Subject: Ball screw for our small CNC axes

Hello,

We build bench-top routers and mills and need a ball screw with a flanged nut for their horizontal axes. We expect to use 20,000 a year and want to pay no more than €20 each. Separate rails guide the carriage, carry the side loads and keep the nut from turning. The motor holds position.

Cutting thrust is up to 1.5 kN either way, and we want 300 km of travel at that load. A jammed carriage can put 6 kN on the screw, after which it must still run smoothly. The motor gives 1.6 N m and 3,000 rpm. We need 200 mm/s, a stroke of at least 170 mm, backlash no more than 0.02 mm and travel accuracy to ISO 3408 class 7. Seen from the motor, clockwise turning must send the carriage away.

The motor end has a 10 mm clamp coupling, 15 mm deep, then 14 mm for an M12 x 1 locknut, then a fixed bearing support: 12 mm bore, 25 mm plain length. The far end runs in a 6000 bearing with a DIN 471 circlip. The carriage has a 28 H7 bore and six M5 holes on a 38 mm circle, at three and nine o'clock and 45 degrees either side of each. The machine bed lies 22 mm below the screw axis. Our grease nipples are M6 x 1 and must be reachable with the nut bolted in.

Overall length may be 330 mm, and mass 0.65 kg, since one axis rides on another. Bellows cover the screw, but chips of 0.3 mm and up that get past them must stay out of the nut.

The manufacturer makes transmission parts. It has presses, gear hobbing, milling, grinding, turning and heat treatment, but no thread rolling or thread grinding. It buys in castings, forgings, mouldings, sintered parts and standard bearing and fastener goods.

Regards,
Purchasing and machine design

---

**Lead and hand from the motor**

At 3,000 rpm, 200 mm/s needs a lead of at least 200 x 60 / 3,000 = 4 mm. At 90% efficiency, 1.6 N m against 1.5 kN allows at most 1.6 x 2π x 0.9 / 1.5 = 6 mm. I take 5 mm. Full thrust then needs 1,500 x 0.005 / (2π x 0.9) = 1.33 N m, and 200 mm/s needs 2,400 rpm.

Clockwise turning must push the nut away from the motor, so the thread is left-handed.

**A 16 mm shaft between two limits**

The groove should run out at both shoulders without touching the journals, so its root must be larger than the 12 mm support bore. A 14 mm shaft with 3.175 mm balls has a root of about 11.6 mm, which is too small. A 20 mm shaft would weigh about 0.57 kg alone, leaving 0.08 kg for the nut. Its ball return would also come within about 0.4 mm of the barrel's surface.

At 16 mm the balls run on a 16.8 mm circle, the root is 13.6 mm and the nut's groove leaves 4 mm of wall under the 28 mm barrel. Buckling is remote: π² x 210,000 x 1,660 / 260² gives about 50 kN even with pinned ends.

The ends take 65 mm. A 170 mm stroke with a 42 mm nut needs 212 mm of thread, and the length limit allows 265. I choose 235 mm, for 300 mm overall. That gives 193 mm between shoulders. The flange's M5 screw heads take 5 mm of it at the motor end, which leaves the limit switches 9 mm of overrun each way.

**Bringing the balls back inside a 28 mm bore**

A return tube over the nut is the familiar layout. The nut's groove already reaches 10 mm radius. A 3.4 mm passage with 0.5 mm tube walls laid on top reaches 14.4 mm, which won't enter the housing.

Instead, each circuit is one turn long and closes through a deflector set in the nut wall. Its S-shaped channel lifts the balls 1.5 mm, so they pass 0.3 mm above the shaft's crest and drop into the groove one lead back. The channel roof lies at 11.6 mm radius, well inside the barrel.

**Three circuits for 300 km**

Each circuit holds 17 balls. The loaded 280 degrees of groove is 41 mm long, or 13 balls, so three circuits carry thrust on 39. I estimate a dynamic rating of about 7.6 kN, still to be tested. Life is then (7.6 / 1.5)³ x 5 km = 650 km. Rating goes roughly with the number of circuits to the power 0.86, so two circuits would give about 5.4 kN and 230 km, which is short. The deflectors stand 120 degrees apart to balance their gaps round the shaft.

**Backlash by choosing balls**

A preloaded double nut would remove the play, but it needs a second nut body and set of circuits. With 0.02 mm allowed and a €20 aim, one nut is enough. Both grooves are Gothic arches of 1.68 mm radius that touch the ball at 45 degrees. With 0.002 mm to each flank, play is 4 x 0.002 / sin 45° = 0.011 mm. Balls come in size groups 0.002 mm apart; choosing the nearest group keeps play within about 0.014 mm.

**Raceways without a thread roller or grinder**

The shaft is C45. It is turned, and its groove is chased, induction hardened and lapped. Hardening stops within a turn of each shoulder, which leaves the locknut thread soft. Journals and thrust shoulder are ground after hardening, so both bearing shoulders have undercuts.

The nut is 16MnCr5, turned from bar. Windows, flats and tapped holes are cut while it is soft. Case hardening then gives hard raceways over a tough core. The groove is lapped, and the barrel and flange face are ground true to it.

**The flange and the bed**

The bolt circle calls for a flange of about 48 mm, and its 24 mm radius would hit the bed. Flats 40 mm apart bring it to 20 mm. The flange is 10 mm thick, so an M6 grease port fits radially in its rim between two bolt holes. A 2 mm passage leads from there into the bore behind the wiper.

**Small parts in large numbers**

The deflectors are needed 60,000 a year and have a curved channel that would be slow to mill. They are metal injection moulded in 42CrMo4 and hardened. Two lugs rest in unused stretches of the nut's groove, which stops the deflector moving outward. Retaining compound holds it and seals the window.

A PA6 wiper sits in each end of the nut. Its bore clears the crest by 0.05 mm and a rib fills the groove with the same gap. Both ends use the same moulding. An M3 dog-point set screw keys each ring without squeezing it.

Balls and set screws are bought.

**Order of assembly**

1. Push the deflectors dry into their windows from inside the bore, add the compound from outside and let it cure.
2. Lay 17 balls in each circuit in grease, held by a loading sleeve.
3. Wind the shaft in, which pushes the sleeve out.
4. Wind in the wipers until a pocket shows under each set screw hole, then fit the screws.
5. Grease, run the full stroke and measure play.

**Check against the brief**

- Stroke 170 mm: met without bellows, 188 mm with the flange's screw heads in place. The folded bellows must stack round the supports or share the 18 mm to spare with the overrun. Their folded length must be asked of the buyer; if it needs more, the thread can grow by up to 30 mm.
- Length 330 mm: met, 300 mm.
- Mass 0.65 kg: met, about 0.55 kg.
- Bed at 22 mm: met, the flats are at 20 mm.
- Coupling, supports, housing and bolt pattern: met, with a 10 x 15 mm seat; M12 x 1 over 14 mm, then 12 h6 over 25 mm; 10 h6 with its circlip groove 8 mm from the shoulder; a 28 g6 barrel; and six 5.5 mm holes on 38 mm. Deflectors and set screws lie below the barrel's surface.
- Grease nipple: the M6 x 1 thread is met; reach is to be tested on the carriage. The nut should be bolted in with the port slanting up, which its flats and bolt pattern allow. The other way round, a straight grease gun points at the bed.
- Direction of travel: met, by the left-hand thread.
- 200 mm/s: met on ratio, at 2,400 rpm; running at that speed is to be tested.
- Torque 1.6 N m: to be tested. I expect 1.33 N m plus about 0.05 for the wipers.
- Backlash 0.02 mm: 0.014 mm by calculation; to be measured on each nut.
- Class 7 travel: to be tested. It depends on chasing, straightening and lapping.
- 300 km at 1.5 kN: to be tested; estimate 650 km.
- 6 kN jam: to be tested. If only the full ring of the thrust shoulder inside the groove root bears, 6,000 / 24 = 250 MPa, below the yield of C45, about 305 MPa as normalised bar. The locknut's clamping force comes on top and has to be added before release; quenched and tempered bar would give more room. In the other direction the locknut thread's core sees 6,000 / 91 = 66 MPa. The raceways' static rating is estimated at 13.2 kN.
- Chips of 0.3 mm: to be tested. The gap is 0.05 mm, or about 0.1 mm with the ring pushed to one side.
- €20: not costed. The single nut, selected balls, lapped raceways and moulded small parts serve it, but lapping 20,000 pairs a year must first be timed and priced.

**Trade-offs I accept**

The wipers are close gaps, not pressed lips, so fine dust gets in and the bellows matter. Damp nylon grows; after about 0.5% the ring fills its recess and further growth closes on the shaft. Ordinary damp air can take PA6 that far, so this point stays open: the wiper needs a material that takes up less water, such as POM, or a wider recess. Raceway finish rests on lapping out the chasing marks, so the first pieces need measuring. The screw doesn't lock itself, so an upright axis would need a brake. Nothing on the screw stops the nut, and if it is wound off without a sleeve the balls spill.

design.py (build123d, millimetres) builds the pieces and their assembly, and ends with product, the parts list, where each made piece names the folder of its shop programs. Its other words: bodies: what moves as one, the first standing still; joins: how the copies of a body hold; joints: a tree, each at 0 in the pose drawn; order: each copy with the way it comes from, and how far; show: about six seconds of the product at work; stands: false if it is held, hung or bolted down; mounted: what a wall, door or bench holds; comes_out: pulls right out; spins: how it spins; part_of: the larger machine; yearly: how many are made in a year; spec: the ratings, loads, sizes and flows of such a product.

FILE: design.py
"""Ball screw 16 x 5, left-hand, 300 long, with a flanged single nut on three ball circuits."""
from math import atan, cos, degrees, pi, radians, sin, sqrt, tan

from build123d import *


SCREW_D, LEAD = 16, 5
TWIST = -360 / LEAD  # degrees that the left-hand groove winds for each mm along the axis
BALL_D, BALL_CIRCLE = 3.175, 16.8
LEAD_ANGLE = degrees(atan(LEAD / (pi * BALL_CIRCLE)))
ARCH_R, CONTACT, FLANK = 1.68, 45, 70  # Gothic arch: its radius, where the ball bears, where it runs out straight
BALL_PLAY = 0.002  # to each flank: 0.011 of backlash. Each nut gets it from grade 10 balls in size groups 0.002 apart
ARCH_DR, ARCH_DZ = ((ARCH_R - BALL_D / 2 - BALL_PLAY) * f(radians(CONTACT)) for f in (cos, sin))

# Shaft, from the driven end
SHAFT_L, NUT_AT = 300, 196
SEAT_D, SEAT_L = 10, 15  # for a clamp coupling
FIXED_D, FIXED_L = 12, 39  # h6, for a BK12 or FK12 support, whose bearings and collars cover the plain 25
LOCK_PITCH, LOCK_L = 1, 14  # M12 x 1, for that support's locknut
FREE_D, FREE_L = 10, 11  # h6, for the 6000 bearing of a BF12 support
CLIP_D, CLIP_W, CLIP_AT = 9.6, 1.15, 8  # circlip groove to DIN 471, one bearing width from the shoulder
NECK_W, NECK_DEPTH, NECK_R, NECK_RAMP = 2, 0.2, 0.4, 0.75  # grinding undercuts to DIN 509 E at both bearing shoulders
CHAMFER, LEAD_IN = 0.5, 1.3  # the nut is wound on over the lead-in; the thrust shoulder keeps its width
CENTRE_D = 4  # 60 degree centre hole in the driven end
CENTRE_L = CENTRE_D * cos(radians(30))
THREAD_FROM, THREAD_TO = SEAT_L + FIXED_L, SHAFT_L - FREE_L

# Nut, from the flange's outer face; angles run from the upper flat toward the grease port
NUT_L, BARREL_D = 42, 28  # g6, for a size 16 nut housing
FLANGE_D, FLANGE_T, FLATS, EDGE = 48, 10, 40, 0.3
BOLT_D, BOLT_CIRCLE = 5.5, 38  # for M5
BOLT_ANGLES = [side + step for side in (90, 270) for step in (-45, 0, 45)]
RELIEF_W, RELIEF_D, RELIEF_R, RELIEF_RAMP = 2, 27.4, 0.6, 1.1  # grinding undercut to DIN 509 E
RECESS_D = 22
RECESS_L, RECESS_R, BORE_D = 4.3, 0.5, 17.6
PORT_D, PORT_SINK_D, PORT_ANGLE = 6, 6.6, 112.5  # M6 x 1, open as sold: the machine's grease nipple shuts it
PORT_L, PORT_DRILL_D, PORT_DRILL_L = 6, 5, 8
PASSAGE_D, PASSAGE_AT = 2, 6.2  # off the port's middle, to leave a wall behind the wiper
SET_D, SET_AT = 3, 2.4  # M3
SET_L, DOG_D, DOG_L = 4, 2, 1  # ISO 4028
WINDOW_L, WINDOW_W, WINDOW_SLANT = 13, 6, 30
WINDOW_AT, WINDOW_ANGLE = 17, 18
CIRCUITS, BALLS = 3, 17
WINDOWS = [(WINDOW_AT + k * (LEAD + LEAD / CIRCUITS), WINDOW_ANGLE - k * 360 / CIRCUITS) for k in range(CIRCUITS)]

# Deflector
BACK_D = 27
WINDOW_PLAY, DRAFT = 0.1, 0.5  # retaining compound fills the play
MARKS, MARK_DEPTH = [(-3.5, 1.6), (0, 2.6), (3.5, 1.6)], 0.3  # round dimples in its back: place and diameter
PIP_D = 0.8  # the gate's stub in the middle dimple
FACE_D, FOOT_AT = 16.6, 7  # the hollow face over the shaft, and the flat feet at its ends
CHANNEL_W, CHANNEL_LEG, CHANNEL_FLARE = 3.36, 2, 3
LIFT, MOUTH_ANGLE = 1.5, 40  # a ball's rise over the crest, and where it begins
LUG_D, LUG_ANGLE = 3.15, 18

# Wiper
WIPER_GAP = 0.05  # to the recess, the crest and the groove; damp nylon swells away from the shaft
WIPER_D, WIPER_BORE = RECESS_D - 2 * WIPER_GAP, SCREW_D + 2 * WIPER_GAP
WIPER_T, WIPER_LEAD = 3.9, 0.4
POCKET_D, POCKET_L = 2.2, 1.4  # the set screw's dog keys the ring here without squeezing it
POCKET_SINK = 0.5  # clears the cone behind the dog, so that the screw sinks under the barrel
RIB_ANGLE = 330  # the rib stays under one turn, to leave a two-part mould
WIPER_SPARE = 0.1  # to the recess floor, so that the ring winds in until a pocket lies under the set screw
WIPER_AT = RECESS_L - WIPER_SPARE - WIPER_T / 2

UP = (Align.CENTER, Align.CENTER, Align.MIN)


def polar(r, angle, z):
    return Vector(r * cos(radians(angle)), r * sin(radians(angle)), z)


def radial(z, angle, r=0):
    """A plane at radius r that looks away from the screw's axis; its y runs along that axis."""
    return Plane(polar(r, angle, z), x_dir=polar(1, angle + 90, 0), z_dir=polar(1, angle, 0))


def on_groove(z):
    """Where the nut's groove passes z. Each window lies on the land half a lead beside it."""
    return Location((0, 0, z), (0, 0, (WINDOW_ANGLE + TWIST * (z - WINDOW_AT - LEAD / 2)) % 360))


def wound(section, angle=360, lean=0):
    """A section (radius, z) swept along the thread. With a lean of the lead angle it stands square to the balls' way."""
    path = Helix(LEAD, LEAD * angle / 360, BALL_CIRCLE / 2, lefthand=True)
    return Solid.sweep(Rot(-lean, 0, 0) * (Plane.XZ * section.face()), path, is_frenet=True)


def arch(side, radius=ARCH_R):
    """The ball groove's section; side is -1 in the shaft and 1 in the nut."""
    rim, flank = BALL_CIRCLE / 2 - side * ARCH_DR, radians(FLANK)
    tip = (rim + side * sqrt(radius**2 - ARCH_DZ**2), 0)
    r, z, mouth = rim + side * radius * cos(flank), radius * sin(flank) - ARCH_DZ, radius / sin(flank) - ARCH_DZ
    with BuildSketch(mode=Mode.PRIVATE) as section:
        with BuildLine():
            RadiusArc((r, z), tip, side * radius)
            RadiusArc(tip, (r, -z), side * radius)
            Polyline((r, -z), (rim, -mouth), (rim, mouth), (r, z))
        make_face()
    return section.sketch


def crossover(t):
    """A ball's centre from one mouth of a deflector (t = -1) over the shaft's crest to the other (t = 1)."""
    rise, angle = pi / 2 * sin(t * pi / 2), t * MOUTH_ANGLE
    return polar(BALL_CIRCLE / 2 + LIFT * cos(rise), angle, LEAD / 2 * sin(rise) + angle / TWIST)


def channel():
    """The room that the balls take in a deflector: a U that follows the crossover and opens toward the shaft."""
    top = polar(CHANNEL_W / 2, CHANNEL_FLARE, 0)
    foot = top.X + (top.Y + CHANNEL_LEG) * tan(radians(CHANNEL_FLARE))
    with BuildSketch(mode=Mode.PRIVATE) as section:
        with BuildLine():
            ThreePointArc((-top.X, top.Y), (0, CHANNEL_W / 2), top)
            Polyline(top, (foot, -CHANNEL_LEG), (-foot, -CHANNEL_LEG), (-top.X, top.Y))
        make_face()
    stations = [(crossover(k / 10), crossover(k / 10 + 0.001) - crossover(k / 10 - 0.001)) for k in range(-12, 13)]
    with BuildPart(mode=Mode.PRIVATE) as room:
        loft([Plane(at, x_dir=Vector(1, 0, 0).cross(way), z_dir=way) * section.face() for at, way in stations])
    return room.part


WIPER_SEATS = [on_groove(WIPER_AT) * Rot(180, 0, 0), on_groove(NUT_L - WIPER_AT)]
SET_SEATS = [radial(z, 0, WIPER_D / 2 - POCKET_L).location for z in (SET_AT, NUT_L - SET_AT)]
POCKETS = [wiper.inverse() * screw for wiper, screw in zip(WIPER_SEATS, SET_SEATS)]  # one for each end of the nut


def make_shaft():
    fixed, free = ([(d / 2 - NECK_DEPTH, z), (d / 2 - NECK_DEPTH, z + way * (NECK_W - NECK_RAMP)), (d / 2, z + way * NECK_W)]
                   for d, z, way in ((FIXED_D, THREAD_FROM, -1), (FREE_D, THREAD_TO, 1)))
    ends = [(SEAT_D / 2, 0), (FIXED_D / 2, SEAT_L), (SCREW_D / 2, THREAD_FROM), (FREE_D / 2, SHAFT_L)]
    with BuildPart() as shaft:
        with BuildSketch(Plane.XZ) as outline:
            Polygon((0, 0), (SEAT_D / 2, 0), (SEAT_D / 2, SEAT_L), (FIXED_D / 2, SEAT_L), *fixed[::-1], (SCREW_D / 2, THREAD_FROM),
                    (SCREW_D / 2, THREAD_TO), *free, (FREE_D / 2, SHAFT_L), (0, SHAFT_L), align=None)
            fillet([outline.vertices().sort_by_distance(neck[0])[0] for neck in (fixed, free)], NECK_R)
            chamfer([outline.vertices().sort_by_distance(end)[0] for end in ends], CHAMFER)
            chamfer(outline.vertices().sort_by_distance((SCREW_D / 2, THREAD_TO))[0], LEAD_IN)
            with Locations((CLIP_D / 2, THREAD_TO + CLIP_AT)):
                Rectangle(FREE_D, CLIP_W, align=Align.MIN, mode=Mode.SUBTRACT)
        revolve(axis=Axis.Z)
        Cone(CENTRE_D / 2, 0, CENTRE_L, align=UP, mode=Mode.SUBTRACT)
        with Locations([(0, 0, z) for z in range(THREAD_TO, THREAD_FROM - 2 * LEAD, -LEAD)]):
            add(wound(arch(-1), lean=LEAD_ANGLE), mode=Mode.SUBTRACT)
    return shaft.part


def make_nut():
    with BuildPart() as nut:
        with BuildSketch(Plane.XZ) as outline:
            Polygon((RECESS_D / 2, 0), (FLANGE_D / 2, 0), (FLANGE_D / 2, FLANGE_T), (RELIEF_D / 2, FLANGE_T),
                    (RELIEF_D / 2, FLANGE_T + RELIEF_W - RELIEF_RAMP), (BARREL_D / 2, FLANGE_T + RELIEF_W), (BARREL_D / 2, NUT_L),
                    (RECESS_D / 2, NUT_L), (RECESS_D / 2, NUT_L - RECESS_L), (BORE_D / 2, NUT_L - RECESS_L),
                    (BORE_D / 2, RECESS_L), (RECESS_D / 2, RECESS_L), align=None)
            chamfer(outline.vertices().filter_by(lambda v: v.Y in (0, NUT_L) or v.X == FLANGE_D / 2), EDGE)
            fillet(outline.vertices().sort_by_distance((RELIEF_D / 2, FLANGE_T))[0], RELIEF_R)
            fillet([outline.vertices().sort_by_distance((RECESS_D / 2, z))[0] for z in (RECESS_L, NUT_L - RECESS_L)], RECESS_R)
        revolve(axis=Axis.Z)
        with Locations([on_groove(z) for z in range(1, NUT_L - 1, LEAD)]):
            add(wound(arch(1), lean=LEAD_ANGLE), mode=Mode.SUBTRACT)
        # Flats and bolt holes
        Box(FLATS, 2 * FLANGE_D, 3 * NUT_L, mode=Mode.INTERSECT)
        with Locations([polar(BOLT_CIRCLE / 2, angle, FLANGE_T) for angle in BOLT_ANGLES]):
            Hole(BOLT_D / 2, FLANGE_T)
        # The deflectors' windows slant against the thread
        with BuildSketch(*[radial(z, angle) for z, angle in WINDOWS]):
            SlotOverall(WINDOW_L, WINDOW_W, rotation=WINDOW_SLANT)
        extrude(amount=BARREL_D, mode=Mode.SUBTRACT)
        # Tapped holes for the set screws
        with Locations(SET_SEATS):
            Cylinder(SET_D / 2, FLANGE_D, align=UP, mode=Mode.SUBTRACT)
        # Grease port, with its passage into the bore behind the wiper
        with Locations(radial(FLANGE_T / 2, PORT_ANGLE, FLANGE_D / 2)):
            CounterSinkHole(PORT_D / 2, PORT_SINK_D / 2, PORT_L, 90)
            Hole(PORT_DRILL_D / 2, PORT_DRILL_L)
            with Locations((0, 0, -PORT_DRILL_L)):
                Cone(PORT_DRILL_D / 2, 0, 0.3 * PORT_DRILL_D, rotation=(180, 0, 0), align=UP, mode=Mode.SUBTRACT)
        with Locations(radial(PASSAGE_AT, PORT_ANGLE)):
            Cylinder(PASSAGE_D / 2, FLANGE_D / 2, align=UP, mode=Mode.SUBTRACT)
    return nut.part


def make_deflector():
    """Built round the screw's axis, with its back toward +X."""
    with BuildPart() as deflector:
        with BuildSketch(radial(0, 0, FOOT_AT)):
            SlotOverall(WINDOW_L - WINDOW_PLAY, WINDOW_W - WINDOW_PLAY, rotation=WINDOW_SLANT)
        extrude(amount=BACK_D / 2, taper=DRAFT)
        # Two lugs rest in the idle stretches of the nut's groove and keep the plug from going out
        with Locations([polar(BALL_CIRCLE / 2, s * LUG_ANGLE, s * (LUG_ANGLE / TWIST - LEAD / 2)) for s in (-1, 1)]):
            Sphere(LUG_D / 2, arc_size1=0, rotation=(0, 90, 0), align=UP)
            Cylinder(LUG_D / 2, LUG_D / 2, rotation=(0, -90, 0), align=UP)
        Cylinder(BACK_D / 2, 2 * WINDOW_L, rotation=(0, 0, 180), mode=Mode.INTERSECT)
        Cylinder(FACE_D / 2, 2 * WINDOW_L, rotation=(0, 0, 180), mode=Mode.SUBTRACT)
        add(channel(), mode=Mode.SUBTRACT)
        for step, d in MARKS:
            at = polar(step, WINDOW_SLANT, 0)
            with BuildSketch(radial(0, 0, sqrt(BACK_D**2 / 4 - at.X**2) - MARK_DEPTH)):
                with Locations(at):
                    Circle(d / 2)
                Circle(PIP_D / 2, mode=Mode.SUBTRACT)
            extrude(amount=d, mode=Mode.SUBTRACT)
    return deflector.part


def make_wiper():
    """Built about its middle, where the rib that runs in the shaft's groove crosses +X; its outer face is toward +Z."""
    with BuildPart() as wiper:
        with BuildSketch(Plane.XY.offset(WIPER_T / 2)):
            Circle(WIPER_D / 2)
        extrude(amount=-WIPER_T, taper=DRAFT)
        chamfer(wiper.faces().sort_by(Axis.Z)[0].edges(), WIPER_LEAD)
        Hole(WIPER_BORE / 2)
        with Locations(Location((0, 0, RIB_ANGLE / 2 / TWIST), (0, 0, RIB_ANGLE / 2))):
            add(wound(arch(-1, ARCH_R - WIPER_GAP), RIB_ANGLE))
        Box(2 * WIPER_D, 2 * WIPER_D, WIPER_T, mode=Mode.INTERSECT)
        with Locations(POCKETS):
            Cylinder(POCKET_D / 2, 2 * POCKET_L, align=UP, mode=Mode.SUBTRACT)
            with Locations((0, 0, POCKET_L - POCKET_SINK)):
                Cone(POCKET_D / 2, POCKET_D / 2 + POCKET_SINK, POCKET_SINK, align=UP, mode=Mode.SUBTRACT)
    return wiper.part


def make_ball():
    with BuildPart() as ball:
        Sphere(BALL_D / 2)
    return ball.part


def make_set_screw():
    """Stands on the tip of its dog point."""
    with BuildPart() as screw:
        with BuildSketch(Plane.XZ):
            Polygon((0, 0), (DOG_D / 2, 0), (DOG_D / 2, DOG_L), (SET_D / 2, DOG_L + (SET_D - DOG_D) / 2), (SET_D / 2, SET_L), (0, SET_L), align=None)
        revolve(axis=Axis.Z)
        with BuildSketch(Plane.XY.offset(SET_L)):
            RegularPolygon(SET_D / 4, 6, major_radius=False)
        extrude(amount=-0.4 * SET_D, mode=Mode.SUBTRACT)
    return screw.part


def circuit(fine=2000):
    """The balls of one closed circuit, nose to tail: through the deflector, then round the groove and back to it."""
    angles = [180 + (180 - MOUTH_ANGLE) * k / (3 * fine) for k in range(-3 * fine, 3 * fine)]
    track = [crossover(k / fine) for k in range(-fine, fine)] + [polar(BALL_CIRCLE / 2, a, LEAD / 2 + a / TWIST) for a in angles]
    centres = track[:1]
    for point in track:
        if (point - centres[-1]).length > BALL_D:
            centres.append(point)
    return centres[:BALLS]


MIDDLE = [0, 0, FLATS / 2]
AXIS = Plane(MIDDLE, x_dir=(0, 0, 1), z_dir=(1, 0, 0)).location
SEATS = [AXIS * Location((0, 0, z), (0, 0, angle)) for z, angle in WINDOWS]
CENTRES = [(seat * Pos(centre)).position for seat in SEATS for centre in circuit()]

if __name__ == "__main__":
    deflector, wiper, ball, set_screw = make_deflector(), make_wiper(), make_ball(), make_set_screw()
    assembly = Compound(children=[
        AXIS * on_groove(THREAD_TO - NUT_AT) * Pos(0, 0, -THREAD_TO) * make_shaft(),  # Shaft-1
        AXIS * make_nut(),  # Nut-1
        *[seat * deflector for seat in SEATS],  # Deflector
        *[Pos(centre) * ball for centre in CENTRES],  # Ball
        *[AXIS * seat * wiper for seat in WIPER_SEATS],  # Wiper
        *[AXIS * seat * set_screw for seat in SET_SEATS],  # Set screw
    ])


def way_out(point, neighbour=None):
    """From a place in the nut into the bore, clear of the ball that lies there already, and on out of the flange."""
    way = Vector(0, -point.Y, FLATS / 2 - point.Z)
    if neighbour:
        along = (point - neighbour).normalized()
        way -= along * way.dot(along)
    return [way.normalized() * BALL_CIRCLE / 2, [-NUT_L, 0, 0]]


DEFLECTOR_NAMES = [f"Deflector-{k + 1}" for k in range(CIRCUITS)]
BALL_NAMES = [f"Ball-{k + 1}" for k in range(CIRCUITS * BALLS)]
SET_SCREWS = ["Set screw-1", "Set screw-2"]
STROKE = [THREAD_FROM - NUT_AT, THREAD_TO - NUT_AT - NUT_L]
WOUND_ON = {"lead": -LEAD, "at": MIDDLE}

product = {
    "name": "Ball screw 16 x 5 with flanged nut",
    "yearly": 20000,
    "part_of": "linear axis of a CNC machine",
    "stands": False,
    "mounted": ["Shaft-1"],  # by its journals, in which it turns
    "pieces": {
        "Shaft": {"folder": "shaft", "material": "steel C45", "finish": "polished steel"},
        "Nut": {"folder": "nut", "material": "case-hardening steel 16MnCr5", "finish": "steel"},
        "Deflector": {"folder": "deflector", "material": "alloy steel 42CrMo4", "finish": "steel"},
        "Wiper": {"folder": "wiper", "material": "PA6", "finish": "white plastic"},
        "Ball": {"bought": f"BALL {BALL_D}"},
        "Set screw": {"bought": f"dog point socket set screw M{SET_D} x {SET_L}, ISO 4028, with locking patch", "material": "steel",
                      "finish": "blackened steel",
                      "threads": [{"male": True, "d": SET_D, "pitch": 0.5, "from": [0, 0, SET_L], "to": [0, 0, DOG_L]}]},
    },
    "bodies": {"shaft": ["Shaft-1"], "nut": ["Nut-1", *DEFLECTOR_NAMES, *BALL_NAMES, "Wiper-1", "Wiper-2", *SET_SCREWS]},
    # The lugs place each deflector and take the balls' push; oil-proof retaining compound keeps it there and seals its window
    "joins": [[name, "Nut-1", "glue"] for name in DEFLECTOR_NAMES],
    # The bare screw has no stops and doesn't lock itself: the machine ends the stroke and holds the load. The nut comes off onto a sleeve
    "joints": [{"name": "travel", "type": "screw", "on": "shaft", "moves": "nut", "at": MIDDLE, "axis": [1, 0, 0], "pitch": -LEAD,
                "range": sorted(TWIST * end for end in STROKE), "comes_out": True}],
    # Deflectors go in dry from the bore. The balls stick in grease, and a loading sleeve holds them until the shaft pushes it out
    "order": [
        {"put": ["Nut-1"]},
        *[{"put": [name], "path": way_out((seat * Pos(FOOT_AT, 0, 0)).position)} for name, seat in zip(DEFLECTOR_NAMES, SEATS)],
        *[{"put": [name], "path": way_out(CENTRES[k], CENTRES[k - 1] if k % BALLS else None)} for k, name in enumerate(BALL_NAMES)],
        {"put": ["Shaft-1"], "from": [-1, 0, 0], "travel": SHAFT_L - NUT_AT + LEAD, **WOUND_ON},
        {"put": ["Wiper-1"], "from": [-1, 0, 0], "travel": NUT_AT + LEAD, **WOUND_ON},
        {"put": ["Wiper-2"], "from": [1, 0, 0], "travel": SHAFT_L - NUT_AT - NUT_L + LEAD, **WOUND_ON},
        {"put": SET_SCREWS, "from": [0, 0, 1], "travel": FLATS / 2},
    ],
    "spins": {"axis": [1, 0, 0], "at": MIDDLE},
    "show": [{"move": {"spin": -TWIST * to, "travel": TWIST * to}, "seconds": seconds} for to, seconds in ((-125, 2.5), (40, 3), (0, 1))],
    "spec": {
        "size": [SHAFT_L, FLANGE_D, FLATS],
        "grams": 550,
        "mates": [["Nut-1", "ball nut 16"], ["Nut-1", "PCD 38"], ["Nut-1", "M6"], ["Shaft-1", "screw end 12"], ["Shaft-1", "M12x1"],
                  ["Shaft-1", "shaft seat 6000", [THREAD_TO - NUT_AT, 0, FLATS / 2], [1, 0, 0]]],
        # The static rating, and the torque that drives the dynamic one of 7.65 kN at 90% efficiency
        "loads": [{"on": "Nut-1", "newtons": 13200, "way": [1, 0, 0]}, {"joint": "travel", "newton_metres": 6.8}],
    },
}
